**Background**

We make toys and small consumer electronics. Owners of our 2.4 GHz handset want an aircraft to go with it: a foldable camera quadcopter for beginners, carried in a day bag and flown in parks.

**Goals**

- Hover for 12 minutes on a 3.7 V battery, drawing about 20 W.
- Take off at 180 g or less, with full thrust at least 1.5 times the weight. It carries nothing but its own camera.
- Send a 1080p picture, with the view tilted from the handset between level and straight down. The camera must not touch a flat floor at any tilt.
- Fold by hand, propellers on, into a pouch of 155 x 130 x 55 mm. Whatever folds stays open in flight and takes 10 N from fingers at a motor, against either end of its travel.
- Survive a hard, drifting landing: 10 N on one front foot, up and inward at 45°.
- Show nose from tail by lights at dusk.
- Let the owner change battery and propeller blades without opening the body.
- Cost no more than 20 USD ex works, without handset.

**Constraints**

- 200,000 a year.
- Control by the existing handset to 80 m in the open.
- The battery charges outside the aircraft from a micro-USB lead, 5 V and 1 A at most.
- Dry weather, 0 to 35 °C.
- We have a toolroom, sheet-metal pressing, plastics moulding, die casting, wire forming, printing and painting, foam cutting and circuit assembly. Regular suppliers cover motors, cells, cameras, fasteners, composites and rubber parts.

## Design

**Twelve minutes sets the cell and the rotors**

20 W for 0.2 h is 4.0 Wh, or 1.08 Ah at 3.7 V. But hover takes more than 20 W: with a 1200 mAh cell I expect 22 W, and its 4.44 Wh would be gone at 12 minutes, with no reserve. So I take a 1600 mAh pouch cell, 25 x 55 x 13.4 mm and 33.5 g. With 28 g of motors, that leaves about 108 g for everything else if the aircraft is to weigh 170 g.

Large, slow rotors save power, because induced power at a given thrust falls as diameter grows. An 80 mm rotor would need 114/80 = 1.4 times that of a 114 mm one, and the cell would not last. So the rotors are 114 mm across.

**Folding four rotors into a pouch**

Fixed arms with folding blades would be simplest. But with 21 mm motor pods inside 130 mm, the rotor centres come at most 109 mm apart, and 114 mm discs would overlap. The arms must fold.

Folding all four rearward also fails: the rear pods would end 169 mm behind the nose. So the front arms fold back and the rear arms fold forward, each through 116°. The body narrows to about 43 mm at its waist, where the front pods lie with about 1 mm to spare. The rear pods lie just behind and outside them. The price is an order: front arms fold first.

Open, the rotors stand 207 mm apart on the diagonal, and neighbouring discs clear by 27 mm or more.

**Two rotor heights**

The front discs reach over the body, so their blades run at 46 mm, above a roof of about 40 mm there. The rear discs pass beside the body, 1.6 mm clear of its flank, so the rear arms can sit 7.4 mm lower. The front rotors lose some thrust to the roof beneath them.

**A hinge that clicks, carries and lets wires through**

Each arm turns on a 5.8 mm post on the hull. A boss of the top shell enters the post and a screw draws them together, so the post is held at both ends. In each front shoulder a bulkhead and a lintel carry a landing into the flank, and a rib across the roof ties both shoulders together.

An acetal disc, keyed in the arm, is pressed into notches in the shell. The spring has two coils of 0.7 mm wire, squeezed from 7.4 to 4.36 mm; at 2.65 N/mm that gives 8 N. The notches lie 6° beyond each stop, so the ridges stay on their flanks and keep pressing the arm against the stop. I estimate 0.07 N m of holding torque. The motor's reaction is 0.007 N m at most, a tenth of that.

Five leads run in each arm, pass under its root and wind half round the post. A silicone sleeve in a fork on the deck holds them, and they end in one keyed plug.

**Arms in ABS**

The arms are channels 10 wide and 7 high with 1.1 mm walls, shut from below by a screwed cover. The landing's vertical part is 7.1 N, acting 34 mm outboard of the root: 240 N mm on about 24 mm³, or 10 MPa. ABS yields near 40 MPa, so the channel alone doesn't call for glass-filled nylon. The twist of a drifting landing, and the root ring, cut away for the spring, still might: they have to be worked out, and then need a drop test.

**Direct drive**

Geared brushed motors are cheaper, but brushes wear and the gears would sit where a crash lands. I use a stock 1503 outrunner of 4200 rpm/V, which gives 2.3 mN m per ampere, once 0.2 A has gone into its own friction. Hover needs about 7,600 rpm and 4.4 mN m at 2.1 A. The limit of 3.3 A gives 7 mN m at about 9,600 rpm. Two 2 x 5 x 2.5 mm ball bearings carry the shaft.

Each blade swings on a post between a hub and a bar, so it folds and gives way when struck. At 9,600 rpm a blade of about 0.75 g, centred 30 mm out, pulls with 0.00075 x 0.030 x 1005² = 23 N. That straightens it. Hub, bar and blades are glass-filled nylon, for stiffness in thin sections.

**The camera under the nose**

The head turns on moulded trunnions in a bracket under the hull. A servo on the same axis would add 15 mm to one side. It lies behind the head instead and drives through two equal 26-tooth gears. A head of under 6 g, 5 mm off balance, needs less than 0.3 mN m; the drive is rated at 7.

**A battery that is also the tail**

The cell sits in a welded case that slides in from the rear on rails. A tongue in its floor latches with two barbs. Pressed 2 mm to its stop, the 1 mm tongue sees 3 x 2300 x 1 x 2 / (2 x 16²) = 27 MPa, below yield; repeated pressing needs a life test. The charger is in the pack and gives 0.83 A, which takes about 0.76 A from the 5 V lead.

**Air, lights and aerials**

With dry use there are no seals. Air passes through vents in nose and belly and holes in the deck. Two white lamps face forward, a red U lies on the nose and an orange line runs along the spine. Lights in the pods shine down. The control aerial hangs beside the pack, its tip in a hollow rear foot, away from the boards' copper.

**What 200,000 a year asks of the shapes**

The housings, arms, propellers and light guides are injection moulded, mostly with 1.0 to 1.1 mm walls and draft along the pull. One front arm serves both sides; the rear arms are handed, because each carries a door that closes a slot in its shoulder. Hub, bar, hinge disc and spring are common to all four corners. The springs are coiled, the barometer's foam is die-cut, and motors, servo, camera, connectors and cell are bought.

**Assembly and service**

The camera bracket goes under the hull, then the video board goes in. Finished arms drop on their posts, and the main board follows on four grommets, with its sockets facing up. The top shell is filled upside down; two light strips shut in its guides, button and nose band. Eight screws from below close it, then the belly cover goes on, the propellers and the pack. The owner reaches the blades by two screws per rotor.

**Check against the brief**

- 12 minutes at 20 W: the time is met on paper for a new, warm cell, the draw is missed. Motors take 4 x 4.8 W, and video, lights and logic 2.7 W: 21.9 W before controller losses, which I expect to bring it to 24 W. That is a fifth above the 20 W asked for, which the buyer has yet to accept. Twelve minutes then use 4.8 of the cell's 5.9 Wh. At 3.3 V under load the flight processor lands the aircraft by itself, or an empty cell would drop it on whoever is below. The time until then is to be taken at 0 °C, where a cell gives least.
- 180 g: to be weighed. I estimate 166 to 171 g.
- Thrust of 1.5 times the weight: 4 x 0.67 N against 1.63 to 1.68 N is about 1.6 on a fresh cell. To be tested on the whole aircraft, as the roof costs the front rotors some of it.
- 1080p: met by the camera module; the link is to be tested.
- Tilt and floor: met, 0 to 90° with 1.7 mm left at the worst angle. Grass will touch it, so the tilt drive needs trial landings on turf.
- Pouch: met, 138 x 117 x 50 mm with blades stowed.
- Arms stay open: met by estimate, 0.07 N m against the motor's 0.007. 10 N at a motor: to be tested. The weak spot is a rear arm's open stop, a thin buttressed pillar that I expect to bear about 24 N at the pod.
- Landing: to be tested. The vertical part alone gives 10 MPa in the arm's channel; the sideways part adds twist, and root and shoulder are not worked out, which must come before the moulds are cut.
- Lights at dusk: to be tested.
- Battery and blades changed from outside: met, by the latch and two screws per rotor.
- 20 USD: not costed; motors, camera and boards have to be priced first. ABS, shared parts and stock motors serve it.
- 200,000 a year: moulding and bought parts suit it, but mould cavities and the supply of 800,000 motors have yet to be planned.
- 80 m: to be tested with the video sending, and the handset's tilt command with it.
- Charging within 1 A: met by calculation, 0.83 x 4.2 / 5 = 0.70 A, or about 0.76 A with losses.
- Dry use, 0 to 35 °C: to be tested, above all the motor controllers in hot hover.

design.py (build123d, millimetres) builds the pieces and their assembly, and ends with product, the parts list, where each made piece names the folder of its shop programs. Its other words: bodies: what moves as one, the first standing still; joins: how the copies of a body hold; joints: a tree, each at 0 in the pose drawn; after: joints that move first; holds_by: the pair that keeps a setting, or hand, or load; stops: copies that meet at the end of a range; couples: gears, screws, belts and cables; followers: pushed along until they touch; springs: their two ends; cables: drawn only; order: each copy with the way it comes from, and how far; show: about six seconds of the product at work; comes_out: pulls right out; limbs: a latch, tab or flap that bends as part of its piece; yearly: how many are made in a year; spec: the ratings, loads, sizes and flows of such a product; drives: what moves each axis; tools: tool points with their payload; balances: it walks, flies, swims or balances. Part 1 of 3:

FILE: design.py
"""Folding camera quadcopter. The nose points to -y; the aircraft's own left is +x."""

from functools import cache
from math import acos, cos, radians, sin, tan
from typing import NamedTuple

from build123d import *


WALL = 1.1  # of all grey mouldings
DRAFT = 1.5  # on walls, degrees
FINE_DRAFT = 0.6  # on ribs, bosses and bores, degrees
PLAY = 0.2  # between moulded pieces that move
SIDES = {"left": 1, "right": -1}

# Thread-forming screws
SCREW = 1.7
SCREW_LENGTH = 6
HINGE_SCREW_LENGTH = 8
SCREW_PILOT = 1.3
SCREW_FREE = 1.9
SCREW_SINK = 3.6
SCREW_BOSS = 3.7
SMALL_SCREW = 1.4
SMALL_LENGTH = 4
SMALL_PILOT = 1.1
SMALL_FREE = 1.6
SMALL_SINK = 3
SMALL_BOSS = 3.1

# Heights above the floor
CROWN = 44
SEAM = 27  # between top shell and hull
DECK = 23.6  # the hull's underside, and the roof of the battery tunnel
KEEL = 15.4  # between hull and belly cover
BELLY = 5.3  # on its feet the aircraft keeps the camera 1.7 off the floor at every tilt
DECK_TOP = DECK + WALL
BELLY_TOP = BELLY + WALL

# Top shell. Half outlines run from the middle of the nose to the middle of the tail.
NOSE = [(0, -64.3), (14.4, -63.2), (22.4, -57.6)]
FLANK = [(24.9, -42.6), (21.1, -36.8), (21.7, 2.8), (26.6, 12.4), (24, 52.8), (16.4, 69), (0, 70)]
CORNER = 2
CROWN_Y = 5
CROWN_ALONG = 650  # radius
CROWN_ACROSS = 85  # radius
CROWN_EDGE = 1
CREASE = [(9.9, -15.8), (14.6, 10.9), (16.3, 25), (17.3, 40), (16.8, 64)]
CREASE_WIDTH = 0.9
CREASE_DEPTH = 0.3
CHEVRON_Y = -22.3
SPINE = (13.3, 60.9)  # the light slot's ends
SPINE_WIDTH = 3.6
SPINE_POINT = 2.6  # length of its pointed front end
SPINE_BARS = (26.2, 7.3, 5)  # first, pitch, count
U_SLOT = (-58.6, -41)  # its front corners and the ends of its legs
U_BOW = 1.3
U_WIDTH = 26.4
U_LINE = 1.8
BUTTON_Y = -0.7
BUTTON_D = 8
BUTTON_SEAT = 41.1  # the top of its flange
BUTTON_PLAY = 0.5  # up to the shell's collar, so that no stack of tolerances holds the switch down
BUTTON_STROKE = 0.25
BUTTON_DROP = 0.6  # until its skirt lands on the spine strip, which keeps it in the open shell

# Nose band
BAND_TOP = 37
BAND_KNEE = 32
BAND_BACK = -54.5
KNEE = [(0, -64.1), (13.5, -63), (19.6, -57.6)]
CHIN = [(0, -58.9), (13, -58.2), (20.6, -54.6)]
VENTS = (8, 3.7, 2.7, 2.3)  # count, pitch, width, height
BAND_LIPS = [(18, -62.4), (9, -57)]  # width and front face, above and below
BAND_CATCH = 1.5  # of its two ribs over the nose strip, which keeps it in the open shell
LAMP = (17, -55.6, 34.4)  # behind its flange
LAMP_D = 3

# Hull and belly cover
HULL_SLOPE = 25
SKIRT = [(16, -24.2), (18.9, -19), (19.4, 6), (23.2, 16), (23.2, 52), (16.3, 68.7)]
WELL_X = 23.2  # where the rear shoulders' wells end
SHELL_SCREWS = [(19.6, 19), (12, 62.5)]
SHELL_TABS = [(20, -30), (20.25, -14), (20.45, -1)]  # locate the top shell
TOWER_TOP = 33
TOWER_D = 5.6
BELLY_SCREWS = [(11.5, -19), (17.4, 30)]
REAR_FOOT = (17.6, 54)
REAR_FOOT_SIZE = (5.6, 9.8)
BELLY_VENTS = (7, 4, 16, 1.6)  # count, pitch, length, width


class Arm(NamedTuple):
    """A left arm; the right one is its mirror image."""

    x: float  # the hinge
    y: float
    z: float  # the arm's underside
    angle: float  # from +x, when open
    length: float  # hinge to rotor
    seat: float  # the motor's base above the underside
    fold: int  # 1 folds anticlockwise, seen from above
    flare: float  # of the shoulder's wall on the side that the arm folds to
    line: float  # the fine line round the arm
    dimple: tuple  # on the shoulder
    screws: tuple  # of the cover
    propeller: float  # from +x
    spin: int  # 1 turns anticlockwise, seen from above
    swung: tuple  # each blade, off the hub's line


ARM_WIDTH = 10
ARM_HEIGHT = 7
ARM_BEVEL = 1.1
ARM_BAND = 1.2  # height of the seam along its sides
SEAM_STEP = 0.12  # depth of an arm's seam and fine line
FRONT = Arm(32.5, -49.2, SEAM + PLAY, -27, 43, 5.6, 1, 16, 15.5, (28.2, -46), (14.5, 26.5), 56, -1, (0, 6))
REAR = Arm(43, 52.8, SEAM - PLAY - ARM_HEIGHT, 30.5, 41.5, 2.6, -1, 3, 20.5, (28.2, 43.5), (14.5, 25), -50, 1, (-2, 3))
ARMS = {"front": FRONT, "rear": REAR}
FOLD = 116
LUG = 8  # half the shoulder's width
LUG_TOP = 10  # above the arm's underside
LUG_FACET = (4.2, 3)  # across both corners of its end, and their rounding
LUG_BEVEL = 1.4
DIMPLE = (2.2, 0.2)
ROOT_R = 6.2
ROOT_SHOULDER = 7.6  # meets the end of the shoulder's wall
ROOT_FLANKS = {FRONT: [(7, ARM_WIDTH / 2)], REAR: [(4.5, ROOT_R), (9, ROOT_R), (10, ARM_WIDTH / 2)]}  # a rear root has a collar
DOOR_R = 11.5
STOP_BUTTRESS = ((-4.8, 1), (5.7, LUG - WALL / 2))  # behind a rear arm's open stop, along and across the arm
CHANNEL = ARM_WIDTH - 2 * WALL
COVER_BOSS = 2.2
BULKHEAD = [(21.9, -53.8), (23.1, -53.8), (24.9, -42.8), (27.4, -34.5), (26.3, -33.6), (23.6, -42.5)]  # closes a front shoulder into a box
BULKHEAD_Z = SEAM + 0.8  # the leads pass under it
ARCH = (-37.7, 2.4, 31)  # a rib across the roof behind the light slot: y, depth, foot
LINTEL = 1  # a rib along the top of a front arm's slot

# Hinge and its detent, heights above the arm's underside
POST_D = 5.8
POST_TOP = 8.2
POST_SOCKET = 3.5  # takes the shell's boss
POST_SPLIT = 1.6  # where that boss seats
POST_COLLAR = 7.7
WELL_D = 8.4
WELL_FLOOR = 2.3
WIRE_ROOM = 1.9
RING_ROOM = 1.3
NOTCH_RING = (3.1, 4.2)  # radii; it hangs under the shell's lug
NOTCH_DEPTH = 0.9
NOTCH_FLAT = 0.5
DISC_D = 9.8
DISC_THICK = 1
DISC_SINK = 0.65  # room under it; it sinks 0.45 as the arm folds
DISC_RISE = 0.5  # until its hooks hold it, with the shell off
KEYS = ((0.7, 2.5), (4.3, 5.1))  # the disc's two legs, along and across the arm: at radius 4.7 they slide freely under the detent's torque
KEY_LENGTH = 4
KEY_HOOK = (0.45, 0.9)  # height and length
RIDGE = 0.8
PAST_CENTRE = 6  # degrees from either stop to its notch's middle: well over the disc's backlash, so the ridges stay on the flanks
DISC_Z = LUG_TOP - WALL - NOTCH_RING[1] * sin(radians(PAST_CENTRE)) - RIDGE - DISC_THICK
SPRING_D = 8
SPRING_WIRE = 0.7
SPRING_COILS = 2
SPRING_FREE = 7.4
SPRING_FITTED = round(DISC_Z - WELL_FLOOR, 2)

# Pod, heights above the motor's base
POD_D = 21
POD_DRAFT = 1
POD_STEP = 0.1  # the seam round a front pod
POD_WALL = 1
POD_TOP = 5.5
POD_BOTTOM = -7.6
POD_WINDOWS = {FRONT: ((-7, 4.4), 14, 5.2), REAR: ((-4.8, 4.8), 8, 2.5)}  # ends, width, corner
POD_SCREW = 7.3  # outboard of the rotor: holds the cover's cup against a knock on the foot
POD_SCREW_JOINT = -FRONT.seat  # where cover and arm meet round it
POD_SCREW_SEAT = POD_SCREW_JOINT - 0.95
COVER_PAD = SMALL_SINK + 1.9  # round each of the cover's screws
FLANGES = {FRONT: 17.4, REAR: 15}  # of foot and lens
FLANGE_TOP = POD_BOTTOM + WALL + 1
FOOT_RIBS = (7.5, (40, 90, 140))  # in a front pod, to seat the foot's flange: inner radius and angles to each side
LENS_DOME = (7, 1)  # radius and rise
POD_BOARD = (11, 13, 0.8)
POD_BOARD_CORNER = 2.5
POD_BOARD_HOLE = 1.5
POD_BOARD_TOP = -4
POD_BOARD_PLAY = 0.15  # up to the arm's pegs, so that no landing loads it
POD_PEGS = [(2, 4.6), (2, -4.6)]
POD_REST = (-3.2, -4.6)  # the board's third support
POD_PADS = [(-2.9, 1.9), (-2.9, -1.9)]  # plus and minus
FOOT_TOP = ((-3.9, 7.5), 8.8, 4)  # ends along its rake, width, corner
FOOT_TIP = 5
FOOT_RAKE = (4.5, 136)  # how far its tip lies off the rotor's axis, and which way from the left arm's line
FOOT_PANEL = (2.4, 13, 0.3)  # on its front: width, length, height

# Motor 1503, 9 slots and 12 poles
MOTOR_HOLES = 4.5  # M1.6, each side of the shaft
MOTOR_BASE = 2.2
MOTOR_TUBE = 6.4
SHAFT_D = 2
BEARINGS = (1.3, 4.7)  # 2 x 5 x 2.5
STATOR_D = 15
STATOR = (3.6, 3)  # underside and stack
AIR_GAP = 0.2
CAN_D = 17.6
MAGNET = (0.5, 2.4)  # thickness and width; the steel can behind them carries their flux from pole to pole
BELL_D = 19.6
BELL_TOP = 10.3
BELL_WINDOWS = [(8.75, 7.6), (6, 2.9)]  # outer and inner radius of each ring
BELL_BOSS = (3.6, 0.8)  # keys the hub

# Propeller
PIVOT = 5.75
HUB_WIDTH = 7.2
HUB_THICK = 2
HUB_POST = 4.2
BLADE_ROOT = 2
BAR_THICK = 2.2
BAR_SINK = 1.1
BAR_PANEL = (6, 4.6, 0.2)
BLADE_SCREW = 7  # M2: 2.5 of thread in the bell, and its tip 1 above the winding
BLADE_Z = BELL_TOP + HUB_THICK
BAR_Z = BLADE_Z + BLADE_ROOT + PLAY
BLADE_EDGE = 0.7  # a land in place of a sharp edge
BLADE_ROWS = [  # from the pivot; leading and trailing edge across; both edges up; thickness
    (2.6, 2.2, -2.2, 0, 0, 1.8),
    (4.6, 3, -3, 0.15, -0.15, 1.8),
    (8.5, 4.4, -5, 1.2, -1.7, 1.6),
    (13.5, 5.6, -6.8, 2.2, -3, 1.4),
    (20, 6.4, -7.8, 2.4, -3.4, 1.2),
    (29, 6.3, -7.6, 1.9, -2.9, 1.1),
    (37, 5.4, -6.6, 1.1, -2.3, 1.1),
    (45, 3.8, -5.1, 0.2, -1.8, 1),
    (51.7, 1.9, -3.2, -0.6, -1.4, 1),
]
BLADE_SWING = (-120, 126)  # until its edges meet the hub and the bar
BLADE_TIP = (47.3, 4)  # centre and radius of its rounding

# Camera
TILT = (-51.2, 14.7)  # y and z of its axis
HEAD = (20.6, 17)
HEAD_WALL = 1.35
HEAD_FACE = -10.2  # from the axis
HEAD_JOINT = -2.5
BEZEL = (16, 11.6, 0.8)
WINDOW = (12, 8, 0.6)
WINDOW_SEAT = -9.6
LENS_Z = -1.3
MODULE = (8.5, 5)  # side and depth
FLEX_SLOT = (7.4, -2.5)  # width and lower edge; it is open from the head's top to its back, so the flex touches nothing at any tilt
TRUNNION = 3.4
TRUNNION_FLATS = 2.4
CHEEKS = (10.75, 15.9)  # inner and outer face
CHEEK_R = 8.4
CHEEK_WALL = 1
BRACKET_BACK = -24.7
BRACKET_EAR = (18.4, -45)
GEAR_MODULE = 0.5
GEAR_TEETH = 26
GEAR_PRESS = 0.06  # the flats carry the torque, and the cheek's wall keeps the gear on
GEAR_THINNING = 0.05  # of each tooth, for backlash
GEAR_X = (12.3, 14.2)
SERVO_Y = TILT[0] + GEAR_MODULE * GEAR_TEETH
SERVO = (15, 16.2, 8.2)
SERVO_FACE = 10.4

# Boards
BOARD = (32, 88, 1)
BOARD_Y = 14
BOARD_Z = 29.5
BOARD_TOP = BOARD_Z + BOARD[2]
BOARD_SCREWS = [(12.8, -2.8), (12.8, 26)]
GROMMET = (5.2, 3.6, 0.9)  # flange, neck, flange's thickness as squeezed from 1.1
GROMMET_BORE = 2.6
GROMMET_HEIGHT = BOARD[2] + 2 * GROMMET[2]
BOARD_THREAD = 3.5
BOARD_CORNER = 1.5
BOARD_SWAY = 0.2  # down to the ribs that bear the push on an arm's plug
ARM_SOCKETS = {FRONT: (10.2, -26.2), REAR: (10.2, 52.2)}  # Molex Pico-SPOX, keyed
ARM_PITCH = 1.5
ARM_SOCKET = (9, 3.7, 4.7)
ARM_PLUG_TOP = 5.8  # above the board
BAROMETER = (11.5, 17.5)
PAD = (7.6, 2, 1)  # foam over the barometer: side, thickness, corner
PAD_RING = (3.6, 1.5)  # the foam ring that carries it clear of the sensor: window and thickness
SOCKETS = {"servo": (12, 3.4), "video": (-12, 3.4), "nose": (12, 9.4), "spine": (-12, 9.4)}  # JST SH, keyed, 1 mm pitch
SOCKET_WAYS = {"servo": 3, "video": 3, "nose": 2, "spine": 2}
SOCKET = (2.9, 4.25)  # JST SH: depth and height
SOCKET_OFFSET = 0.45  # from the middle of its pads
PLUG_TOP = 6.3  # above the board
PLUG_GRIP = 0.04  # interference of its friction lock
SLEEVE = (3.2, 2.3, 3)  # grips an arm's leads: outside, bore, length
SLEEVES = {FRONT: (17.4, -36.4, 135), REAR: (21.4, 39.8, 165)}  # x, y and heading, on the deck
SLEEVE_RISE = 1.8  # its axis above the deck
SLEEVE_SQUEEZE = 0.3  # in its fork
BATTERY_PADS_Y = -17.6
AERIAL = (0.8, 3.6, 26)  # wire, soldered leg and free leg: a quarter wave at 2.4 GHz
CONTROL_AERIAL = (REAR_FOOT[0] - AERIAL[1], REAR_FOOT[1] + 2)  # from the main board's corner down into the left rear foot
VIDEO_AERIAL = (-9.7, -46, 36)  # from the video board's edge down into the right cheek: x, y and its lean to the rear
STRIP_Z = 34.4
STRIP_THICK = 0.8
STRIP_CORNER = 1.5
STRIP_TOP = STRIP_Z + STRIP_THICK
SPINE_STRIP = (10, 73, 31)  # width, length, y
SPINE_HOLE = 4.4  # round the switch's plunger
SPINE_SCREWS = [(0, 9.2), (0, 64.8)]
SPINE_PADS = [(-2.6, 16.8), (-2.6, 18.6)]
NOSE_STRIP = (24, 13.5, -48.75)
NOSE_PADS = [(4.4, -43.4), (6.2, -43.4)]
LAMP_PADS = [(10.5, -43.6), (10.5, -45.6)]
NOSE_SCREWS = [(-6, -47), (6, -47)]
VIDEO_BOARD = (22, 15, 0.8)
VIDEO_AT = (0, -41.5, 28.2)
VIDEO_TOP = VIDEO_AT[2] + VIDEO_BOARD[2]
VIDEO_SCREWS = [(-7.5, -41.5), (8.5, -46.5)]
SERVO_LEAD_Y = -32

# Battery
PACK_WIDTH = 28.4
PACK = (-15.6, 72.5)  # its ends
PACK_Z = (BELLY_TOP + 0.1, DECK - 0.3)
PACK_SPLIT = sum(PACK_Z) / 2
PACK_WALL = 1
PACK_NOSE = 1.5  # chamfer all round
TUNNEL = PACK_WIDTH + 0.6
RAIL = 1.2
RAILS = (-12, 67)  # they run unbroken into the mouth
MOUTH = (1, 2.1)  # its flare to each side, and the flare's length
CELL = (25, 55, 13.4)  # 1600 mAh
CELL_Y = 21.5
CELL_BED = 0.6
CELL_Z = PACK_Z[0] + PACK_WALL + CELL_BED
CELL_ROOM = (CELL_Y - CELL[1] / 2 - 0.2, CELL_Y + CELL[1] / 2 + 0.2)  # between two walls
TONGUE = (18, 50.6, 69.4)  # width, root, tip
BARB_Y = 64.4
BARB = 1.1
BARB_X = (6, TONGUE[0] / 2)  # one at each edge of the tongue
BARB_PLAY = 0.4  # along the pack, so that it always drops in
THUMB = (8, 63, 2)  # the latch's pad: width, front, and how far it stands out of the belly; it stops a pack that is upside down before its poles touch
LATCH_STOP = 67  # the back of a rib in the lid
LATCH_SWING = 7  # degrees until the tongue meets it: 2 mm, and 27 MPa at its root
PLUG = (10, 5, 5.6)
PLUG_Y = PACK[0] - 3.6
POLES = 2.2
PACK_SOCKET = (9, 6, 4.4)
PACK_BOARD = (25.8, 14.6, 1)  # it stands across the pack, behind both sockets
PACK_BOARD_CORNER = 1
PACK_BOARD_BACK = PACK[0] + PACK_SOCKET[1] + PACK_BOARD[2]
CELL_TABS = (6.7, 4, 0.15, 4.5)  # flat foil, soldered to lands on the board's back: x, width, thickness, rise
THERMISTOR = (3.6, 12, 0.5)  # taped on the cell
THERMISTOR_X = 1.2
THERMISTOR_PADS = [(THERMISTOR_X + x, 4.9) for x in (-0.75, 0.75)]
PIPE = (6.7, 2, 5)  # shows the charging lamp: x, diameter, length
USB_X = 10.4
USB = (2.5, 7.5)  # the shell of an upright micro-USB B socket
DOWELS = (12, 60, 1.4)  # x, y, diameter
CAP = [(15.4, BELLY), (15.4, 25), (12.4, 38.3), (7, 38.9), (6.3, 40)]  # half outline across the tail
CAP_Y = (70.3, 73.6)


# ---------------------------------------------------------------- shapes that several pieces share


def twins(points):
    return [(side * x, y) for x, y in points for side in SIDES.values()]


def pair(*shapes):
    """The shapes of the left side and their mirror images."""
    return [*shapes, *(shape.mirror(Plane.YZ) for shape in shapes)]


def hinge(arm, side=1):
    return Location((side * arm.x, arm.y, arm.z), (0, 0, arm.angle if side > 0 else 180 - arm.angle))


def pod(arm, side=1):
    return hinge(arm, side) * Pos(arm.length, 0, arm.seat)


def rotor(arm, side):
    return Location(pod(arm, side).position, (0, 0, arm.propeller if side > 0 else 180 - arm.propeller))


def arm_socket(arm, side=1):
    x, y = ARM_SOCKETS[arm]
    return Location((side * x, y, BOARD_TOP), (0, 0, 0 if arm is FRONT else 180))


def sleeve(arm, side=1):
    x, y, heading = SLEEVES[arm]
    return Location((side * x, y, DECK_TOP + SLEEVE_RISE), (0, 0, heading if side > 0 else 180 - heading))


def crown_z(x, y):
    return CROWN - (y - CROWN_Y) ** 2 / (2 * CROWN_ALONG) - x**2 / (2 * CROWN_ACROSS)


def outline(half, inset=0.0, corner=CORNER):
    """A symmetric outline. An end that lies on the centre line is an arc, any other is straight."""
    flank = [point for point in half if point[0]]
    with BuildSketch() as sketch:
        with BuildLine():
            for side in SIDES.values():
                Polyline([(side * x, y) for x, y in flank])
            for middle, (x, y) in ((half[0], flank[0]), (half[-1], flank[-1])):
                if middle[0]:
                    Line((-x, y), (x, y))
                else:
                    ThreePointArc((-x, y), middle, (x, y))
        make_face()
        if inset:
            offset(amount=-inset, kind=Kind.INTERSECTION)
        if corner:
            fillet(sketch.vertices(), corner)
    return sketch.sketch


def rectangle(x, y, corner=0.0):
    """A rectangle from x[0] to x[1] and y[0] to y[1]."""
    with BuildSketch() as sketch:
        with Locations((sum(x) / 2, sum(y) / 2)):
            Rectangle(abs(x[1] - x[0]), abs(y[1] - y[0]))
        if corner:
            fillet(sketch.vertices(), corner)
    return sketch.sketch


def about(size, middle=0.0):
    return middle - size / 2, middle + size / 2


def prism(sketch, start, end, angle=DRAFT, edge=0.0, bevel=0.0):
    """The sketch drawn from one height to another; it narrows by the draft angle, and its far edge is rounded or bevelled."""
    way = 1 if end > start else -1
    with BuildPart() as solid:
        extrude(Plane.XY.offset(start) * sketch, abs(end - start), dir=(0, 0, way))
        if angle:
            draft(solid.faces().filter_by(Plane.XY, reverse=True), Plane((0, 0, start), z_dir=(0, 0, way)), angle)
        if edge:
            fillet(solid.edges().group_by(Axis.Z)[-(way > 0)], edge)
        if bevel:
            chamfer(solid.edges().group_by(Axis.Z)[-(way > 0)], bevel)
    return solid.part


def inner_bevel(bevel, wall):
    """The bevel inside a wall that keeps its thickness round a bevelled corner."""
    return bevel - wall * (1 - tan(radians(22.5)))


def wedge(width, *profile):
    """A profile in y and z, drawn across the middle."""
    with BuildPart() as solid:
        with BuildSketch(Plane.YZ):
            Polygon(*profile, align=None)
        extrude(amount=width / 2, both=True)
    return solid.part


def block(x, y, z, angle=0.0):
    """A box or rib; with an angle it narrows from z[0] to z[1]."""
    return prism(rectangle(x, y), *z, angle)


def pin(d, start, end, at=(0, 0), angle=FINE_DRAFT):
    """A round boss or core pin that is d across at its start and narrows toward its end."""
    with BuildPart() as solid:
        with BuildSketch(Plane.XZ):
            Polygon((0, start), (d / 2, start), (d / 2 - abs(end - start) * tan(radians(angle)), end), (0, end), align=None)
        revolve(axis=Axis.Z)
    return Pos(at) * solid.part


def turned(*profile):
    with BuildPart() as solid:
        with BuildSketch(Plane.XZ):
            Polygon(*profile, align=None)
        revolve(axis=Axis.Z)
    return solid.part


def sunk_hole(mouth, seat, end, at=(0, 0), sink=SCREW_SINK, free=SCREW_FREE):
    """A counterbore from below for a screw's head, and its free hole."""
    wide = sink / 2 + (seat - mouth) * tan(radians(FINE_DRAFT))
    return Pos(at) * turned((0, mouth), (wide, mouth), (sink / 2, seat), (free / 2, seat), (free / 2, end), (0, end))


def pilot(mouth, end, at=(0, 0), d=SCREW_PILOT):
    """A cored hole with a lead-in, for a thread-forming screw."""
    lead = 0.3 if end > mouth else -0.3
    return Pos(at) * turned((0, mouth), (d / 2 + 0.2, mouth), (d / 2, mouth + lead), (d / 2, end), (0, end))


def deep_pilot(mouth, depth, end, at=(0, 0), d=SCREW_PILOT):
    """A pilot whose core pin runs on, drafted, up to the wall, so that the boss leaves no sink."""
    return [pilot(mouth, mouth + depth, at, d), pin(d, mouth + depth, end, at, 2)]


def flatted(d, flats):
    with BuildSketch() as sketch:
        Circle(d / 2)
        Rectangle(2 * d, flats, mode=Mode.INTERSECT)
    return sketch.sketch


@cache
def crown(drop=0.0):
    """All that lies under the doubly curved roof, or drop below it."""
    net = [[(x, y, crown_z(x, y) - drop) for y in range(-100, 101, 20)] for x in range(-40, 41, 10)]
    return Solid.extrude(Face.make_surface_from_array_of_points(net, tol=0.001), (0, 0, -60))


def shoulder(arm, inset=0.0):
    """The outline of a left shoulder, faceted at the hinge and running into the body."""
    half, slope = LUG - inset, radians(arm.flare)
    wide = [(u, arm.fold * (half / cos(slope) - u * tan(slope))) for u in (half, inset - 27)]
    with BuildSketch() as sketch:
        Polygon((inset - (17 if arm is FRONT else 24), -arm.fold * half), (half, -arm.fold * half), *wide, align=None)
        chamfer(sketch.vertices().group_by(Axis.X)[-1], inner_bevel(LUG_FACET[0], inset))
        fillet(sketch.vertices().filter_by_position(Axis.X, 0, LUG + 1), LUG_FACET[1] - inset)
    return Pos(0, 0, -arm.z) * hinge(arm) * sketch.sketch


def swing(arm):
    """What a left arm sweeps; the wall ends that this leaves are its two stops."""
    along, inward = (Vector(1, 0).rotate(Axis.Z, FOLD + turn) for turn in (0, 90))
    folded = [inward * ARM_WIDTH / 2 + along * reach for reach in (22, 3)]
    corners = [(0, 0), (0, -12), (12, -12), (12, 22), *((p.X, p.Y) for p in folded)]
    with BuildSketch() as sketch:
        Polygon([(u, arm.fold * v) for u, v in corners], align=None)
    return Pos(0, 0, -arm.z) * hinge(arm) * sketch.sketch


def u_outline(inset, end):
    return outline([(0, U_SLOT[0] - U_BOW), (U_WIDTH / 2, U_SLOT[0]), (U_WIDTH / 2, end)], inset, 3 - inset)


def u_line(grow=0.0):
    with BuildSketch() as sketch:
        for inset, mode in ((-grow, Mode.ADD), (U_LINE + grow, Mode.SUBTRACT)):
            add(u_outline(inset, 0), mode=mode)
        add(rectangle(about(40), (-70, U_SLOT[1] + grow)), mode=Mode.INTERSECT)
        fillet(sketch.vertices().group_by(Axis.Y)[-1], 0.7 + grow)
    return sketch.sketch


def spine_line(grow=0.0):
    half, tip, end = SPINE_WIDTH / 2 + grow, SPINE[0] - grow, SPINE[1] + grow
    with BuildSketch() as sketch:
        Polygon((0, tip - 0.4), (half, tip + SPINE_POINT), (half, end), (-half, end), (-half, tip + SPINE_POINT), align=None)
        fillet(sketch.vertices(), 0.6 + grow)
    return sketch.sketch


# ---------------------------------------------------------------- body


@cache
def shell_rooms(wall=WALL):
    """The hollows of the top shell, which open downward."""
    cabin = prism(outline(NOSE + FLANK, wall), SEAM, CROWN) & crown(wall)
    lugs = [prism(shoulder(arm, wall), SEAM, arm.z + LUG_TOP - wall, bevel=inner_bevel(LUG_BEVEL, wall)) for arm in ARMS.values()]
    slot = prism(swing(FRONT), SEAM, FRONT.z + ARM_HEIGHT + PLAY, FINE_DRAFT)
    band = block(about(48), (-70, BAND_BACK), (SEAM, BAND_TOP), FINE_DRAFT)
    corner = block((22, 25), (32.6, 37), (SEAM, REAR.z + LUG_TOP - wall), DRAFT)  # squares off the flank inside a rear shoulder
    return [cabin, band, *pair(*lugs, slot, corner)]


def creases():
    """The fine grooves that frame the roof's middle panel."""
    half, (x, y) = CREASE_WIDTH / 2, CREASE[0]
    leg = ((U_WIDTH - U_LINE) / 2, U_SLOT[1] - 0.5)
    with BuildSketch() as sketch:
        with BuildLine():
            for shift in (-half, half):
                Line((leg[0] + shift, leg[1]), (x + shift, y))
                Spline([(a + shift, b) for a, b in CREASE])
            for a, b in (leg, CREASE[-1]):
                Line((a - half, b), (a + half, b))
        make_face()
        mirror(about=Plane.YZ)
        Polygon((-x, y), (0, CHEVRON_Y), (x, y), (x, y + 0.5), (0, CHEVRON_Y + 0.5), (-x, y + 0.5), align=None)
    return prism(sketch.sketch, BAND_TOP, CROWN + 1, 0) - crown(CREASE_DEPTH)


def detent_ridges(height):
    """Two opposite ridges with flanks of 45 degrees, tips up on z = 0."""
    tip = NOTCH_FLAT / 2
    with BuildPart() as ridges:
        for turn in (0, 180):
            with BuildSketch(Plane.YZ.rotated((0, 0, turn)).offset(POST_D / 2 - 0.7)):
                Polygon((tip, 0), (-tip, 0), (-tip - height, -height), (tip + height, -height), align=None)
            extrude(amount=DISC_D / 2)
    return ridges.part


def hinge_boss(arm):
    """The shell's side of a left hinge: a boss that goes into the hull's post, and round it the detent's notches."""
    roof, (inner, outer) = LUG_TOP - WALL, NOTCH_RING
    with BuildPart() as boss:
        add(turned((inner, roof - NOTCH_DEPTH), (outer, roof - NOTCH_DEPTH), (outer, roof + 0.2), (inner, roof + 0.2)))
        for turn in (-PAST_CENTRE, FOLD + PAST_CENTRE):
            add(Location((0, 0, roof), (0, 0, arm.fold * turn)) * detent_ridges(NOTCH_DEPTH + 0.1), mode=Mode.SUBTRACT)
        add(pin(2 * outer, roof, roof + 0.2, angle=0))
        add(pin(POST_SOCKET - 0.1, POST_SPLIT, roof, angle=-FINE_DRAFT))
        chamfer(boss.edges().group_by(Axis.Z)[0], 0.4)
        add(deep_pilot(POST_SPLIT, 5.6, roof), mode=Mode.SUBTRACT)
    return hinge(arm) * boss.part


def shoulder_ribs():
    """They take a landing's blow from the left front hinge into the flank."""
    roof = FRONT.z + LUG_TOP - WALL / 2
    with BuildSketch() as bulkhead:
        Polygon(*BULKHEAD, align=None)
    lintel = hinge(FRONT) * Rot(0, 0, -FRONT.flare) * block((-16, 0), (LUG - WALL - LINTEL, LUG - WALL / 2), (ARM_HEIGHT + PLAY, LUG_TOP - WALL + 0.2), -FINE_DRAFT)
    return [prism(bulkhead.sketch, BULKHEAD_Z, roof, -FINE_DRAFT), lintel]


def arch():
    """Ties both front shoulders together."""
    y, depth, foot = ARCH
    with BuildPart() as rib:
        add(block(about(41), about(1.2, y), (foot, CROWN), -FINE_DRAFT) & crown(WALL / 2))
        add(block(about(51), about(1.2, y), (foot, FRONT.z + LUG_TOP - WALL / 2), -FINE_DRAFT))
        add(block(about(34), about(14, y), (foot, CROWN), 20) & crown(WALL + depth), mode=Mode.SUBTRACT)
    return rib.part


def make_top_shell():
    with BuildPart() as shell:
        add(prism(outline(NOSE + FLANK), SEAM, CROWN + 1))
        add(crown(), mode=Mode.INTERSECT)
        fillet(shell.faces().sort_by(Axis.Z)[-1].edges(), CROWN_EDGE)
        add(pair(*(prism(shoulder(arm), SEAM, arm.z + LUG_TOP, bevel=LUG_BEVEL) for arm in ARMS.values())))
        for room in shell_rooms():
            add(room, mode=Mode.SUBTRACT)
        # ribs in the front shoulders and behind the nose band, hinge bosses, screw bosses and the button's collar
        add([*pair(*shoulder_ribs()), arch()])
        add(pair(block((19.4, 22.5), (BAND_BACK + 0.1, BAND_BACK + 1.1), (SEAM, BAND_TOP + WALL), -FINE_DRAFT)))
        add(pair(*(hinge_boss(arm) for arm in ARMS.values())))
        for at in twins(SHELL_SCREWS):
            add(pin(SCREW_BOSS, TOWER_TOP, crown_z(*at) - WALL / 2, at, -FINE_DRAFT))
            add(deep_pilot(TOWER_TOP, 5, crown_z(*at) - WALL - 0.2, at), mode=Mode.SUBTRACT)
        for at in SPINE_SCREWS + NOSE_SCREWS:
            add(pin(SMALL_BOSS, STRIP_TOP, crown_z(*at) - WALL / 2, at, -FINE_DRAFT))
            add(deep_pilot(STRIP_TOP, 3.6, crown_z(*at) - WALL - 0.2, at, SMALL_PILOT), mode=Mode.SUBTRACT)
        add(pin(BUTTON_D + 2.4, BUTTON_SEAT + BUTTON_PLAY, CROWN - 0.7, (0, BUTTON_Y), -FINE_DRAFT))
        # button hole, light slots, creases and dimples
        add(pin(BUTTON_D + 2 * PLAY, BUTTON_SEAT, CROWN + 1, (0, BUTTON_Y), 0), mode=Mode.SUBTRACT)
        for slot in (u_line(), spine_line()):
            add(prism(slot, BAND_TOP + 0.5, CROWN + 1, 0), mode=Mode.SUBTRACT)
        add(creases(), mode=Mode.SUBTRACT)
        add(pair(*(pin(DIMPLE[0], arm.z + LUG_TOP, arm.z + LUG_TOP - DIMPLE[1], arm.dimple, 50) for arm in ARMS.values())), mode=Mode.SUBTRACT)
    return shell.part


def band_body(inset=0.0):
    levels = ((CHIN, SEAM, 1.4 * inset), (KNEE, BAND_KNEE, 1.2 * inset), (NOSE, BAND_TOP, inset + 0.25))
    with BuildPart() as solid:
        loft([Plane.XY.offset(z) * outline(half + FLANK[:1], step, 0) for half, z, step in levels], ruled=True)
    return solid.part


def make_nose_band():
    count, pitch, width, height = VENTS
    x, y, z = LAMP
    with BuildPart() as band:
        add(band_body())
        add(band_body(WALL), mode=Mode.SUBTRACT)
        # lamp sockets, and the lips that lie behind shell and hull
        add([Plane.XZ * pin(LAMP_D + 2.2, -y + 1, 64, (side * x, z), 0) & band_body(WALL / 2) for side in SIDES.values()])
        for (wide, front), edge, way in zip(BAND_LIPS, (BAND_TOP, SEAM), (1, -1)):
            add(block(about(wide), (-70, front + WALL), (edge - way * WALL, edge)) & band_body(WALL / 2))
            add(block(about(wide), (front, front + WALL), (edge, edge + way * 1.2)))
        split(bisect_by=Plane.XZ.offset(-BAND_BACK), keep=Keep.TOP)
        # two ribs that lie on the nose strip
        ribs = Plane.XZ * block(about(1.3, 2 * pitch), (STRIP_TOP + 0.1, BAND_TOP - 0.2), (64, NOSE_STRIP[1] / 2 - NOSE_STRIP[2] - BAND_CATCH), FINE_DRAFT)
        add(pair(ribs & band_body(0.2)))
        # vents, lamp holes and the pointed recesses round them
        with BuildSketch(Plane.XZ.offset(60)):
            with Locations((0, BAND_TOP - WALL - height / 2)):
                with GridLocations(pitch, 0, count, 1):
                    Rectangle(width, height)
        extrude(amount=5, mode=Mode.SUBTRACT)
        add([Plane.XZ * pin(LAMP_D + 0.1, 55, 66, (side * x, z), 0) for side in SIDES.values()], mode=Mode.SUBTRACT)
        add(pair(lamp_recess()), mode=Mode.SUBTRACT)
    return band.part


def lamp_recess():
    with BuildSketch() as eye:
        Polygon((14.9, BAND_TOP - 0.5), (14.9, BAND_KNEE + 0.4), (18.2, BAND_KNEE + 0.4), (21, BAND_TOP - 0.5), align=None)
    return Plane.XZ * prism(eye.sketch, 56, 66, 0) - Pos(0, 0.3, 0) * band_body()


def stop_buttress():
    """Backs the pillar between a rear shoulder's doorway and slot, which stops the open arm; it stands on the well's floor and clears the arm's root."""
    height = KEEL + WALL - REAR.z, SEAM - REAR.z
    return hinge(REAR) * (block(*STOP_BUTTRESS, height, FINE_DRAFT) - pin(2 * (ROOT_R + PLAY), *height, angle=-FINE_DRAFT))


@cache
def hull_rooms():
    """The hollows of the hull that open upward."""
    slant = WALL / cos(radians(HULL_SLOPE))
    trays = [prism(plan, SEAM, DECK_TOP, HULL_SLOPE) for plan in (outline(CHIN + FLANK, slant), *pair(shoulder(FRONT, slant)))]
    well = prism(shoulder(REAR, WALL) & rectangle((WELL_X, 60), (0, 80)), SEAM, KEEL + WALL) - stop_buttress()
    throat = prism(shoulder(REAR, WALL) & rectangle((20, WELL_X + 2), (0, 80)), SEAM, DECK_TOP)
    slot = prism(swing(REAR), REAR.z - PLAY, SEAM, -FINE_DRAFT)
    doorway = hinge(REAR) * block((-9.9, -3.8), (5, 10), (-PLAY, ARM_HEIGHT + PLAY), -FINE_DRAFT)
    corner = block((21, 25), (33, 40), (SEAM, DECK_TOP), DRAFT)  # squares off the flank beside the leads
    return [*trays, *pair(well, throat, slot, doorway, corner), *plug_well()]


def plug_well():
    """The battery plug comes down into it with its blades."""
    housing = block(about(PLUG[0] + PLAY), about(PLUG[1] + 0.1, PLUG_Y), (PACK_SPLIT - PLUG[2] / 2, DECK_TOP), -FINE_DRAFT)
    gate = block(about(7), (PLUG_Y, PACK[0] + 0.5), (PACK_SPLIT - 1.5, DECK_TOP), -FINE_DRAFT)
    return [housing, gate, block(about(7), (PLUG_Y, PLUG_Y + 8.6), (DECK, DECK_TOP), -FINE_DRAFT)]


def mouth():
    """The plan of the battery tunnel's rear end, which flares to lead the pack in."""
    half, end = TUNNEL / 2, SKIRT[-1][1]
    return outline([(half, RAILS[0]), (half, end - MOUTH[1]), (half + 2 * MOUTH[0], end + MOUTH[1])], corner=0)


def rails(start, end):
    """A rail to each side of the pack, with its inner face drafted."""
    return pair(block((TUNNEL / 2, TUNNEL / 2 + RAIL), RAILS, (start, end), FINE_DRAFT))


def hull_screw_holes():
    towers = [sunk_hole(DECK, TOWER_TOP - 1.2, TOWER_TOP, at) for at in twins(SHELL_SCREWS)]
    hinges = [hinge(arm) * sunk_hole(floor - arm.z, -1, POST_SPLIT) for arm, floor in ((FRONT, DECK), (REAR, KEEL))]
    ears = [pilot(DECK, DECK + 5.6, at) for at in twins([BRACKET_EAR])]
    return [*towers, *pair(*hinges), *ears]


def sleeve_fork():
    gap, top = SLEEVE[0] - SLEEVE_SQUEEZE, SLEEVE[0] / 2
    with BuildPart() as fork:
        add(block(about(1.4), about(gap + 2.6), (-SLEEVE_RISE, top), FINE_DRAFT))
        with BuildSketch(Plane.YZ):
            Circle(gap / 2)
            Polygon((gap / 2, 0), (gap / 2, top - 0.5), (gap / 2 + 0.4, top), (-gap / 2 - 0.4, top), (-gap / 2, top - 0.5), (-gap / 2, 0), align=None)
        extrude(amount=1, both=True, mode=Mode.SUBTRACT)
    return fork.part


def hinge_post(arm, floor):
    """A left arm stands on its collar, and stays upright on it while the shell is off."""
    collar, post, socket = POST_COLLAR / 2, POST_D / 2, POST_SOCKET / 2
    lean = (POST_TOP - POST_SPLIT) * tan(radians(FINE_DRAFT))
    outside = [(collar + 0.1, floor - arm.z), (collar, 0), (post, 0), (post - 1.2 * lean, POST_TOP - 0.4), (post - 0.3, POST_TOP)]
    inside = [(socket + 0.25, POST_TOP), (socket + lean, POST_TOP - 0.3), (socket, POST_SPLIT), (0, POST_SPLIT)]
    return hinge(arm) * turned((0, floor - arm.z), *outside, *inside)


def make_hull():
    plug_x, plug_y, floor = about(PLUG[0] + PLAY + 2.6), about(PLUG[1] + 0.1, PLUG_Y), PACK_SPLIT - PLUG[2] / 2
    tail = FLANK[-1][1] + 0.05
    with BuildPart() as hull:
        for plan in (outline(CHIN + FLANK), *pair(shoulder(FRONT))):
            add(prism(plan, SEAM, DECK, HULL_SLOPE))
        add(prism(outline(SKIRT, -0.1), SEAM - 0.6, KEEL, FINE_DRAFT))
        add(pair(prism(shoulder(REAR), SEAM, KEEL, edge=1.3)))
        add(block(about(12), (68, tail), (SEAM, DECK), FINE_DRAFT))  # pad behind the battery cap
        # battery tunnel with its rails and its flared mouth
        add(prism(outline(SKIRT, WALL), KEEL, DECK, FINE_DRAFT), mode=Mode.SUBTRACT)
        add(rails(DECK, DECK - 2.8))
        add(prism(mouth(), DECK, KEEL, -FINE_DRAFT), mode=Mode.SUBTRACT)
        add(wedge(TUNNEL, (tail - 2.4, DECK), (tail, DECK), (tail, DECK + 1.3)), mode=Mode.SUBTRACT)
        # cradle of the battery plug
        add(block(plug_x, (plug_y[0] - 1.6, PACK[0] + 0.02), (DECK, KEEL), FINE_DRAFT))
        add(block(plug_x, (plug_y[0] - 1.2, PACK[0] + 0.02), (DECK, floor - WALL), FINE_DRAFT))
        for room in hull_rooms():
            add(room, mode=Mode.SUBTRACT)
        add(pin(SMALL_FREE, floor - WALL, floor, (0, PLUG_Y), 0), mode=Mode.SUBTRACT)
        # fingers that close the camera's bearings and hold the servo down
        add(pair(block(about(1.4, CHEEKS[0] + CHEEK_WALL / 2 + 0.1), about(TRUNNION, TILT[0]), (DECK, TILT[1] + (TRUNNION + PLAY) / 2), FINE_DRAFT)))
        add(block(about(1.3, 4), (SERVO_Y - 2, SERVO_Y + 10), (DECK, TILT[1] + SERVO[2] / 2), FINE_DRAFT))
        # hinge posts, towers, tabs and bosses
        add(pair(hinge_post(FRONT, DECK_TOP), hinge_post(REAR, KEEL + WALL)))
        for at in twins(SHELL_SCREWS):
            add(pin(TOWER_D + 0.6, DECK_TOP, TOWER_TOP + 1, at))
            add(pin(SCREW_BOSS + 0.1, TOWER_TOP, TOWER_TOP + 1, at, -8), mode=Mode.SUBTRACT)
        add(pair(*(block((x - 2.4, x), about(1.3, y), (DECK_TOP, SEAM + 2), FINE_DRAFT) for x, y in SHELL_TABS)))
        for at in twins([BRACKET_EAR]):
            add(pin(SCREW_BOSS, DECK_TOP, DECK + 5.6, at))
        for at in twins(BELLY_SCREWS):
            add(pin(SCREW_BOSS + 0.1, DECK, KEEL, at))
            add(pilot(KEEL, DECK - 1.5, at), mode=Mode.SUBTRACT)
        for at in twins(BOARD_SCREWS):
            add(pin(SCREW_BOSS + 0.9, DECK_TOP, BOARD_Z - GROMMET[2], at))
            add(pilot(BOARD_Z - GROMMET[2], DECK_TOP - 0.15, at), mode=Mode.SUBTRACT)
        add(pair(*(block(about(5, x), about(1.2, y), (DECK_TOP, BOARD_Z - BOARD_SWAY), FINE_DRAFT) for x, y in ARM_SOCKETS.values())))
        for at in VIDEO_SCREWS:
            add(pin(SMALL_BOSS + 0.2, DECK_TOP, VIDEO_AT[2], at))
            add(pilot(VIDEO_AT[2], DECK_TOP - 0.1, at, SMALL_PILOT), mode=Mode.SUBTRACT)
        add(hull_screw_holes(), mode=Mode.SUBTRACT)
        # forks that squeeze the leads' sleeves
        add(pair(*(sleeve(arm) * sleeve_fork() for arm in ARMS.values())))
        # ways for the camera's flex, the servo's lead, both aerials and cooling air
        with BuildSketch(Plane.XY.offset(DECK)):
            add(rectangle(about(9), (-54.6, -47), 1))
            add(rectangle(about(5), about(3.6, SERVO_LEAD_Y), 1))
            add(rectangle(about(2, VIDEO_AERIAL[0] - AERIAL[1]), (-43.8, -40.6), 0.8))
            with Locations((REAR_FOOT[0], CONTROL_AERIAL[1])):
                Circle(1.5)
            with Locations((0, 14)):
                with GridLocations(11, 12, 2, 4):
                    Circle(2.5)
        extrude(amount=WALL, mode=Mode.SUBTRACT)
    return hull.part


def rear_foot(inset, top, bottom, edge=0.0):
    width, length = (size - 2 * inset for size in REAR_FOOT_SIZE)
    return prism(rectangle(about(width, REAR_FOOT[0]), about(length, REAR_FOOT[1]), width / 2 - 0.2), top, bottom, 4, edge)


def belly_rooms():
    """The hollows of the belly cover, which open upward."""
    end = SKIRT[-1][1]
    tub = prism(outline(SKIRT, WALL), KEEL, BELLY_TOP, 2)
    ramp = wedge(TUNNEL, (end - 1.7, BELLY_TOP), (end, BELLY_TOP - 0.7), (end, BELLY_TOP))
    return [tub, prism(mouth(), BELLY_TOP, KEEL, -FINE_DRAFT), ramp, *pair(rear_foot(1, BELLY_TOP, WALL))]


def belly_screw_holes():
    return [sunk_hole(BELLY, KEEL - 1.2, KEEL, at) for at in twins(BELLY_SCREWS)]


def make_belly_cover():
    count, pitch, length, width = BELLY_VENTS
    with BuildPart() as belly:
        add(prism(outline(SKIRT), KEEL, BELLY, 2, edge=1.3))
        add(pair(rear_foot(0, BELLY + 0.6, 0, 1)))
        for room in belly_rooms():
            add(room, mode=Mode.SUBTRACT)
        for at in twins(BELLY_SCREWS):
            add(pin(TOWER_D + 0.1, BELLY_TOP, KEEL, at))
        add(belly_screw_holes(), mode=Mode.SUBTRACT)
        add(rails(BELLY_TOP, BELLY_TOP + 2.5))
        add(prism(mouth(), BELLY_TOP, KEEL, -FINE_DRAFT), mode=Mode.SUBTRACT)
        # vents, a window for each of the latch's barbs, and the notch for its pad
        with BuildSketch(Plane.XY.offset(BELLY)):
            with Locations((0, 4), (0, 38)):
                with GridLocations(0, pitch, 1, count):
                    SlotOverall(length, width)
            add(pair(rectangle((BARB_X[0] - 0.4, BARB_X[1] + 0.4), (BARB_Y - 3.2, BARB_Y + BARB_PLAY), 0.3)))
            add(rectangle(about(THUMB[0] + 0.8), (THUMB[1] - 0.5, 72), 1))
        extrude(amount=WALL, mode=Mode.SUBTRACT)
    return belly.part


def make_power_button():
    top, radius = crown_z(0, BUTTON_Y) - BUTTON_SEAT, BUTTON_D / 2
    stem, skirt = BOARD_TOP + 4.3 - BUTTON_SEAT, STRIP_TOP + BUTTON_DROP - BUTTON_SEAT
    with BuildPart() as button:
        with BuildSketch(Plane.XZ):
            with BuildLine():
                Polyline((0, top - 0.25), (2.1, top - 0.25), (2.4, top), (radius - 0.35, top), (radius - 0.05, top - 0.3), (radius, 0))
                # flange, skirt, hollow and stem
                Polyline((radius, 0), (radius + 1, 0), (radius + 1, -1), (radius + 0.15, -1), (radius + 0.1, skirt), (radius - 0.85, skirt), (radius - 1, top - 1.25),
                         (1.2, top - 1.25), (1, stem), (0, stem), (0, top - 0.25))
            make_face()
        revolve(axis=Axis.Z)
    return button.part


def light_guide(bar, plate):
    """A bar that fills a slot in the roof, on a plate that lies under the roof."""
    with BuildPart() as guide:
        add(prism(plate, BAND_TOP - 2, CROWN, 0) & crown(WALL + PLAY / 2))
        add(prism(bar, BAND_TOP - 2, CROWN + 1, 0) & crown(0.1))
        add(crown(2 * WALL + PLAY / 2), mode=Mode.SUBTRACT)
    return guide.part


def guide_leg(x, y):
    """Stands on the light strip, which holds the guide up."""
    return block(about(5, x), about(1.1, y), (STRIP_TOP, crown_z(x, y) - 1.5 * WALL), -FINE_DRAFT)


def make_nose_guide():
    with BuildPart() as guide:
        add(light_guide(u_line(-0.1), u_outline(-0.8, U_SLOT[1] + 1.2)))
        add([guide_leg(0, y) for y in about(NOSE_STRIP[1] - 2, NOSE_STRIP[2])])
        add([pin(SMALL_BOSS + 0.4, BAND_TOP, CROWN, at, 0) for at in NOSE_SCREWS], mode=Mode.SUBTRACT)
    return guide.part


def make_spine_guide():
    first, pitch, count = SPINE_BARS
    with BuildPart() as guide:
        add(light_guide(spine_line(-0.1), rectangle(about(SPINE_WIDTH + 3), (SPINE[0] - 1.5, SPINE[1] + 1.5), 1)))
        add([guide_leg(0, y) for y in (SPINE[0] + 1, SPINE[1] - 1)])
        for k in range(count):
            add(block(about(SPINE_WIDTH), about(2.8, first + k * pitch), (BAND_TOP, CROWN)) - crown(0.4), mode=Mode.SUBTRACT)
    return guide.part


# ---------------------------------------------------------------- arms


def key_ways(reach, start, end):
    """The slots for the detent disc's two legs."""
    along = KEYS[0][0] - PLAY / 2, KEYS[0][1] + PLAY / 2
    return block(along, about(2 * reach), (start, end), -FINE_DRAFT) - pin(POST_COLLAR + PLAY, 0, ARM_HEIGHT, angle=0)

def arm_hollows(arm):
    """The hollows of an arm that open downward."""
    roof, bay, collar, bevel = ARM_HEIGHT - WALL, POD_D / 2, POST_COLLAR / 2, inner_bevel(ARM_BEVEL + SEAM_STEP, WALL)
    channel = prism(rectangle((ROOT_R, arm.length - bay + 2), about(CHANNEL)), 0, roof, bevel=bevel) - pin(POD_D, 0, ARM_HEIGHT, (arm.length, 0), 0)
    ring = turned((collar + 0.1, 0), (ROOT_R - 1, 0), (ROOT_R - 1.05, RING_ROOM), (collar + 0.1, RING_ROOM))
    dive = block((WELL_D / 2 + 0.4, ROOT_R + 1), about(CHANNEL - 0.2), (0, WIRE_ROOM))
    flare = pin(2 * ROOT_R, 0, RING_ROOM) & block((2, ROOT_R), about(CHANNEL + 1.6), (0, WIRE_ROOM)) - pin(POST_COLLAR + 1, 0, WIRE_ROOM, angle=0)
    hooks = key_ways(KEYS[1][1] + KEY_HOOK[0] + PLAY / 2, DISC_Z - KEY_LENGTH + DISC_RISE, 0)
    lead_in = pin(POST_D + PLAY + 0.6, 0, 0.3, angle=45)
    skirt = pin(POD_D - 2 * POD_WALL - 0.2, 0, arm.seat - WALL, (arm.length, 0))
    lead_way = prism(rectangle((arm.length - bay - 1.5, arm.length - 5.6), about(CHANNEL)), 0, min(roof, arm.seat + 2), bevel=bevel)
    return [channel, ring, dive, flare, hooks, lead_in, skirt, lead_way]


def door():
    """Closes the slot in a rear shoulder's front face while the arm is open."""
    with BuildSketch() as sketch:
        Polygon((2, -LUG + 0.1), (2, -5), (-3.5, -5), (-3.5, -LUG + 1.4), (-DOOR_R, -LUG + 1.4), (-DOOR_R, -LUG + 0.1), align=None)
        Circle(DOOR_R, mode=Mode.INTERSECT)
    return Rot(0, 0, REAR.flare) * prism(sketch.sketch, 0, ARM_HEIGHT, FINE_DRAFT)


def arm_beam(arm, inset=0.0):
    """The arm above its seam."""
    return prism(rectangle((3, arm.length), about(ARM_WIDTH - 2 * (SEAM_STEP + inset))), 0, ARM_HEIGHT - inset, bevel=inner_bevel(ARM_BEVEL, inset))


def arm_body(arm):
    top, flank = arm.seat + POD_TOP, [(0, ROOT_SHOULDER), (1.5, ROOT_SHOULDER), *ROOT_FLANKS[arm]]
    with BuildPart() as body:
        with BuildSketch():
            Circle(ROOT_R)
            Polygon(*((u, -v) for u, v in flank), *flank[::-1], align=None)
        extrude(amount=ARM_HEIGHT)
        draft(body.faces().filter_by(Plane.XY, reverse=True), Plane.XY, FINE_DRAFT)
        # the beam, with the fine line round it and the band below its seam
        add(arm_beam(arm))
        add(block(about(0.3, arm.line), about(ARM_WIDTH), (0, ARM_HEIGHT)) - arm_beam(arm, SEAM_STEP), mode=Mode.SUBTRACT)
        add(block((3, arm.length), about(ARM_WIDTH), (0, ARM_BAND), DRAFT))
        if arm is FRONT:
            upper = POD_D - 2 * (arm.seat * tan(radians(POD_DRAFT)) + POD_STEP)
            add([pin(POD_D, 0, arm.seat, (arm.length, 0), POD_DRAFT), pin(upper, arm.seat, top, (arm.length, 0), POD_DRAFT)])
        else:
            add([pin(POD_D, 0, top, (arm.length, 0), POD_DRAFT), door()])
        # motor cup
        add(pin(CAN_D + 0.9, top, arm.seat, (arm.length, 0)), mode=Mode.SUBTRACT)
        # wire channel, bore, and the well of the detent's spring and disc
        for hollow in arm_hollows(arm):
            add(hollow, mode=Mode.SUBTRACT)
        for d, floor in ((POST_D + PLAY, 0), (WELL_D, WELL_FLOOR), (DISC_D + 2 * PLAY, DISC_Z - DISC_SINK)):
            add(pin(d, floor, ARM_HEIGHT, angle=-FINE_DRAFT), mode=Mode.SUBTRACT)
        add(key_ways(KEYS[1][1] + PLAY / 2, DISC_Z - KEY_LENGTH + DISC_RISE, ARM_HEIGHT), mode=Mode.SUBTRACT)
        # bosses for the cover, pegs over the light board, the foot's seat and the motor's holes
        for x in arm.screws:
            add(pin(SMALL_BOSS + 0.1, ARM_HEIGHT - WALL, COVER_BOSS, (x, 0)))
            add(pilot(COVER_BOSS, ARM_HEIGHT - WALL, (x, 0), SMALL_PILOT), mode=Mode.SUBTRACT)
        outer, roof = (arm.length + POD_SCREW, 0), arm.seat - WALL
        add(pin(SMALL_BOSS + 0.1, roof, arm.seat + POD_SCREW_JOINT, outer))
        add(block((outer[0], arm.length + POD_D / 2 - POD_WALL / 2), about(1.3), (roof, 0), FINE_DRAFT))
        add(pilot(arm.seat + POD_SCREW_JOINT, roof - 0.5, outer, SMALL_PILOT), mode=Mode.SUBTRACT)
        add([pin(1.8, roof, arm.seat + POD_BOARD_TOP + POD_BOARD_PLAY, (arm.length + x, 0)) for x in (-4, 4)])
        if arm is FRONT:
            rib = block((FOOT_RIBS[0], (POD_D - POD_WALL) / 2), about(1.1), (roof, arm.seat + FLANGE_TOP), FINE_DRAFT)
            add([Location((arm.length, 0, 0), (0, 0, side * angle)) * rib for angle in FOOT_RIBS[1] for side in SIDES.values()])
        with Locations((arm.length, 0, arm.seat)):
            Hole(2, WALL)
            with Locations((0, MOTOR_HOLES), (0, -MOTOR_HOLES)):
                Hole(0.9, WALL)
    return body.part


def make_front_arm():
    return arm_body(FRONT)


def make_rear_left_arm():
    return arm_body(REAR)


def make_rear_right_arm():
    with BuildPart() as arm:
        mirror(arm_body(REAR), about=Plane.XZ)
    return arm.part


def pod_window(arm, grow=0.0):
    (start, end), width, corner = POD_WINDOWS[arm]
    return rectangle((start - grow, end + grow), about(width + 2 * grow), corner + grow)


def cover_cup(arm):
    """The hollow of the cup under the pod."""
    return pin(POD_D - 2 * POD_WALL - 0.2, 0, arm.seat + POD_BOTTOM + WALL, (arm.length, 0), 5)


def cover_screw_holes(arm):
    outer = Pos(arm.length, 0, arm.seat) * sunk_hole(POD_BOTTOM, POD_SCREW_SEAT, POD_SCREW_JOINT, (POD_SCREW, 0), SMALL_SINK, SMALL_FREE)
    return [outer, *(sunk_hole(0, COVER_BOSS - 1, COVER_BOSS, (x, 0), SMALL_SINK, SMALL_FREE) for x in arm.screws)]


def arm_cover(arm):
    bottom = arm.seat + POD_BOTTOM
    with BuildPart() as cover:
        with Locations((arm.length, 0)):
            add(pin(POD_D, 0, bottom, angle=5))
        fillet(cover.edges().group_by(Axis.Z)[0], 1.2)
        add(cover_cup(arm), mode=Mode.SUBTRACT)
        # window for the lens or foot, and the strip that shuts the wire channel
        add(Pos(arm.length, 0) * prism(pod_window(arm), bottom, bottom + WALL, 0), mode=Mode.SUBTRACT)
        with BuildSketch():
            add(rectangle((LUG + 1.5, arm.length), about(CHANNEL - PLAY)))
            with Locations((arm.length, 0)):
                Circle(POD_D / 2 - POD_WALL - 0.1, mode=Mode.SUBTRACT)
        extrude(amount=WALL)
        add([pin(COVER_PAD, 0, COVER_BOSS, (x, 0)) for x in arm.screws])
        add(pin(COVER_PAD, bottom + WALL, arm.seat + POD_SCREW_JOINT, (arm.length + POD_SCREW, 0)))
        add(cover_screw_holes(arm), mode=Mode.SUBTRACT)
    return cover.part


def make_front_arm_cover():
    return arm_cover(FRONT)


def make_rear_arm_cover():
    return arm_cover(REAR)


def lens_flange(arm):
    """Lies in the cover's cup and carries the light board on two pegs and a rest."""
    low, shelf = POD_BOTTOM + WALL, POD_BOARD_TOP - POD_BOARD[2]
    with BuildPart() as flange:
        add(pin(FLANGES[arm], low, FLANGE_TOP, angle=0))
        add(pin(COVER_PAD + PLAY, low, FLANGE_TOP, (POD_SCREW, 0), 0), mode=Mode.SUBTRACT)
        add(prism(pod_window(arm, -0.1), POD_BOTTOM, low, 0))
        for at in POD_PEGS:
            add(Pos(at) * turned((0, low), (1.3, low), (1.3, shelf), (0.7, shelf), (0.7, POD_BOARD_TOP + 0.3), (0.5, POD_BOARD_TOP + 0.6), (0, POD_BOARD_TOP + 0.6)))
        add(pin(1.6, low, shelf, POD_REST, 0))
    return flange.part


def foot_leg(inset, top, bottom):
    """The left foot's leg, raked toward the body and the tail."""
    (front, back), width, corner = FOOT_TOP
    with BuildPart() as leg:
        root = rectangle((front + inset, back - inset), about(width - 2 * inset), corner - inset)
        tip = rectangle(about(FOOT_TIP - 2 * inset, FOOT_RAKE[0]), about(FOOT_TIP - 2 * inset), 2 - inset)
        loft([Plane.XY.offset(top) * root, Plane.XY.offset(bottom) * tip])
    return Rot(0, 0, FOOT_RAKE[1]) * leg.part


def foot_hollow():
    return foot_leg(1.1, FLANGE_TOP, 1.2 - FRONT.z - FRONT.seat)


def make_front_left_foot():
    floor, (width, length, height) = -FRONT.z - FRONT.seat, FOOT_PANEL
    with BuildPart() as foot:
        add(foot_leg(0, POD_BOTTOM, floor))
        fillet(foot.edges().group_by(Axis.Z)[0], 1)
        add(Rot(0, 0, FOOT_RAKE[1]) * block((-POD_D / 2, 0), about(width), (POD_BOTTOM, POD_BOTTOM - length), DRAFT) & foot_leg(-height, POD_BOTTOM, floor))
        add(lens_flange(FRONT))
        add(foot_hollow(), mode=Mode.SUBTRACT)
    return foot.part


def make_front_right_foot():
    with BuildPart() as foot:
        mirror(make_front_left_foot(), about=Plane.XZ)
    return foot.part


def lens_hollow():
    return prism(pod_window(REAR, -1.2), FLANGE_TOP, POD_BOTTOM + 1.1)


def make_rear_lens():
    with BuildPart() as lens:
        add(lens_flange(REAR))
        with Locations((0, 0, POD_BOTTOM + LENS_DOME[0] - LENS_DOME[1])):
            dome = Sphere(LENS_DOME[0], rotation=(90, 0, 0), mode=Mode.PRIVATE)
        add(dome & prism(pod_window(REAR, -0.1), POD_BOTTOM, POD_BOTTOM - 2 * LENS_DOME[1], 0))
        add(lens_hollow(), mode=Mode.SUBTRACT)
    return lens.part


def make_hinge_disc():
    """Its two legs key it to the arm, and their hooks keep it there with its spring."""
    along, (inner, outer) = KEYS
    hook, tip = outer + KEY_HOOK[0], -KEY_LENGTH - KEY_HOOK[1]
    with BuildPart() as disc:
        with BuildSketch():
            Circle(DISC_D / 2)
            add(rectangle(along, about(2 * (outer - 0.05))))
        extrude(amount=DISC_THICK)
        add(Pos(0, 0, DISC_THICK + RIDGE) * detent_ridges(RIDGE) & pin(DISC_D, DISC_THICK, DISC_THICK + RIDGE, angle=0))
        leg = wedge(DISC_D, (inner - 0.05, 0), (inner, tip), (outer - 0.2, tip), (hook, -KEY_LENGTH - 0.15), (hook, -KEY_LENGTH), (outer, -KEY_LENGTH), (outer - 0.05, 0))
        add([side & block(along, about(2 * DISC_D), (0, tip), FINE_DRAFT) for side in (leg, leg.mirror(Plane.XZ))])
        add(turned((0, 0), (POST_D / 2 + 0.3, 0), (POST_D / 2 + 0.1, 0.3), (POST_D / 2 + 0.1, DISC_THICK + RIDGE), (0, DISC_THICK + RIDGE)), mode=Mode.SUBTRACT)
    return disc.part


def make_hinge_spring():
    """The coil's envelope as fitted. It presses with 8 N, for a detent of 0.07 N m."""
    with BuildPart() as spring:
        with BuildSketch():
            Circle(SPRING_D / 2)
            Circle(SPRING_D / 2 - SPRING_WIRE, mode=Mode.SUBTRACT)
        extrude(amount=SPRING_FITTED)
    return spring.part


# ---------------------------------------------------------------- motors, heights above the base


def make_motor_base():
    top = BEARINGS[1] + 2.5
    with BuildPart() as base:
        with BuildSketch():
            SlotOverall(2 * MOTOR_HOLES + 5, 5, rotation=90)
            Circle(4.6)
            with Locations((0, MOTOR_HOLES), (0, -MOTOR_HOLES)):
                Circle(0.8, mode=Mode.SUBTRACT)
        extrude(amount=MOTOR_BASE)
        add(pin(MOTOR_TUBE, 0, top, angle=0))
        add(turned((0, 0), (2.5, 0), (2.5, BEARINGS[0] + 2.5), (2.1, BEARINGS[0] + 2.5), (2.1, BEARINGS[1]), (2.5, BEARINGS[1]), (2.5, top), (0, top)), mode=Mode.SUBTRACT)
    return base.part
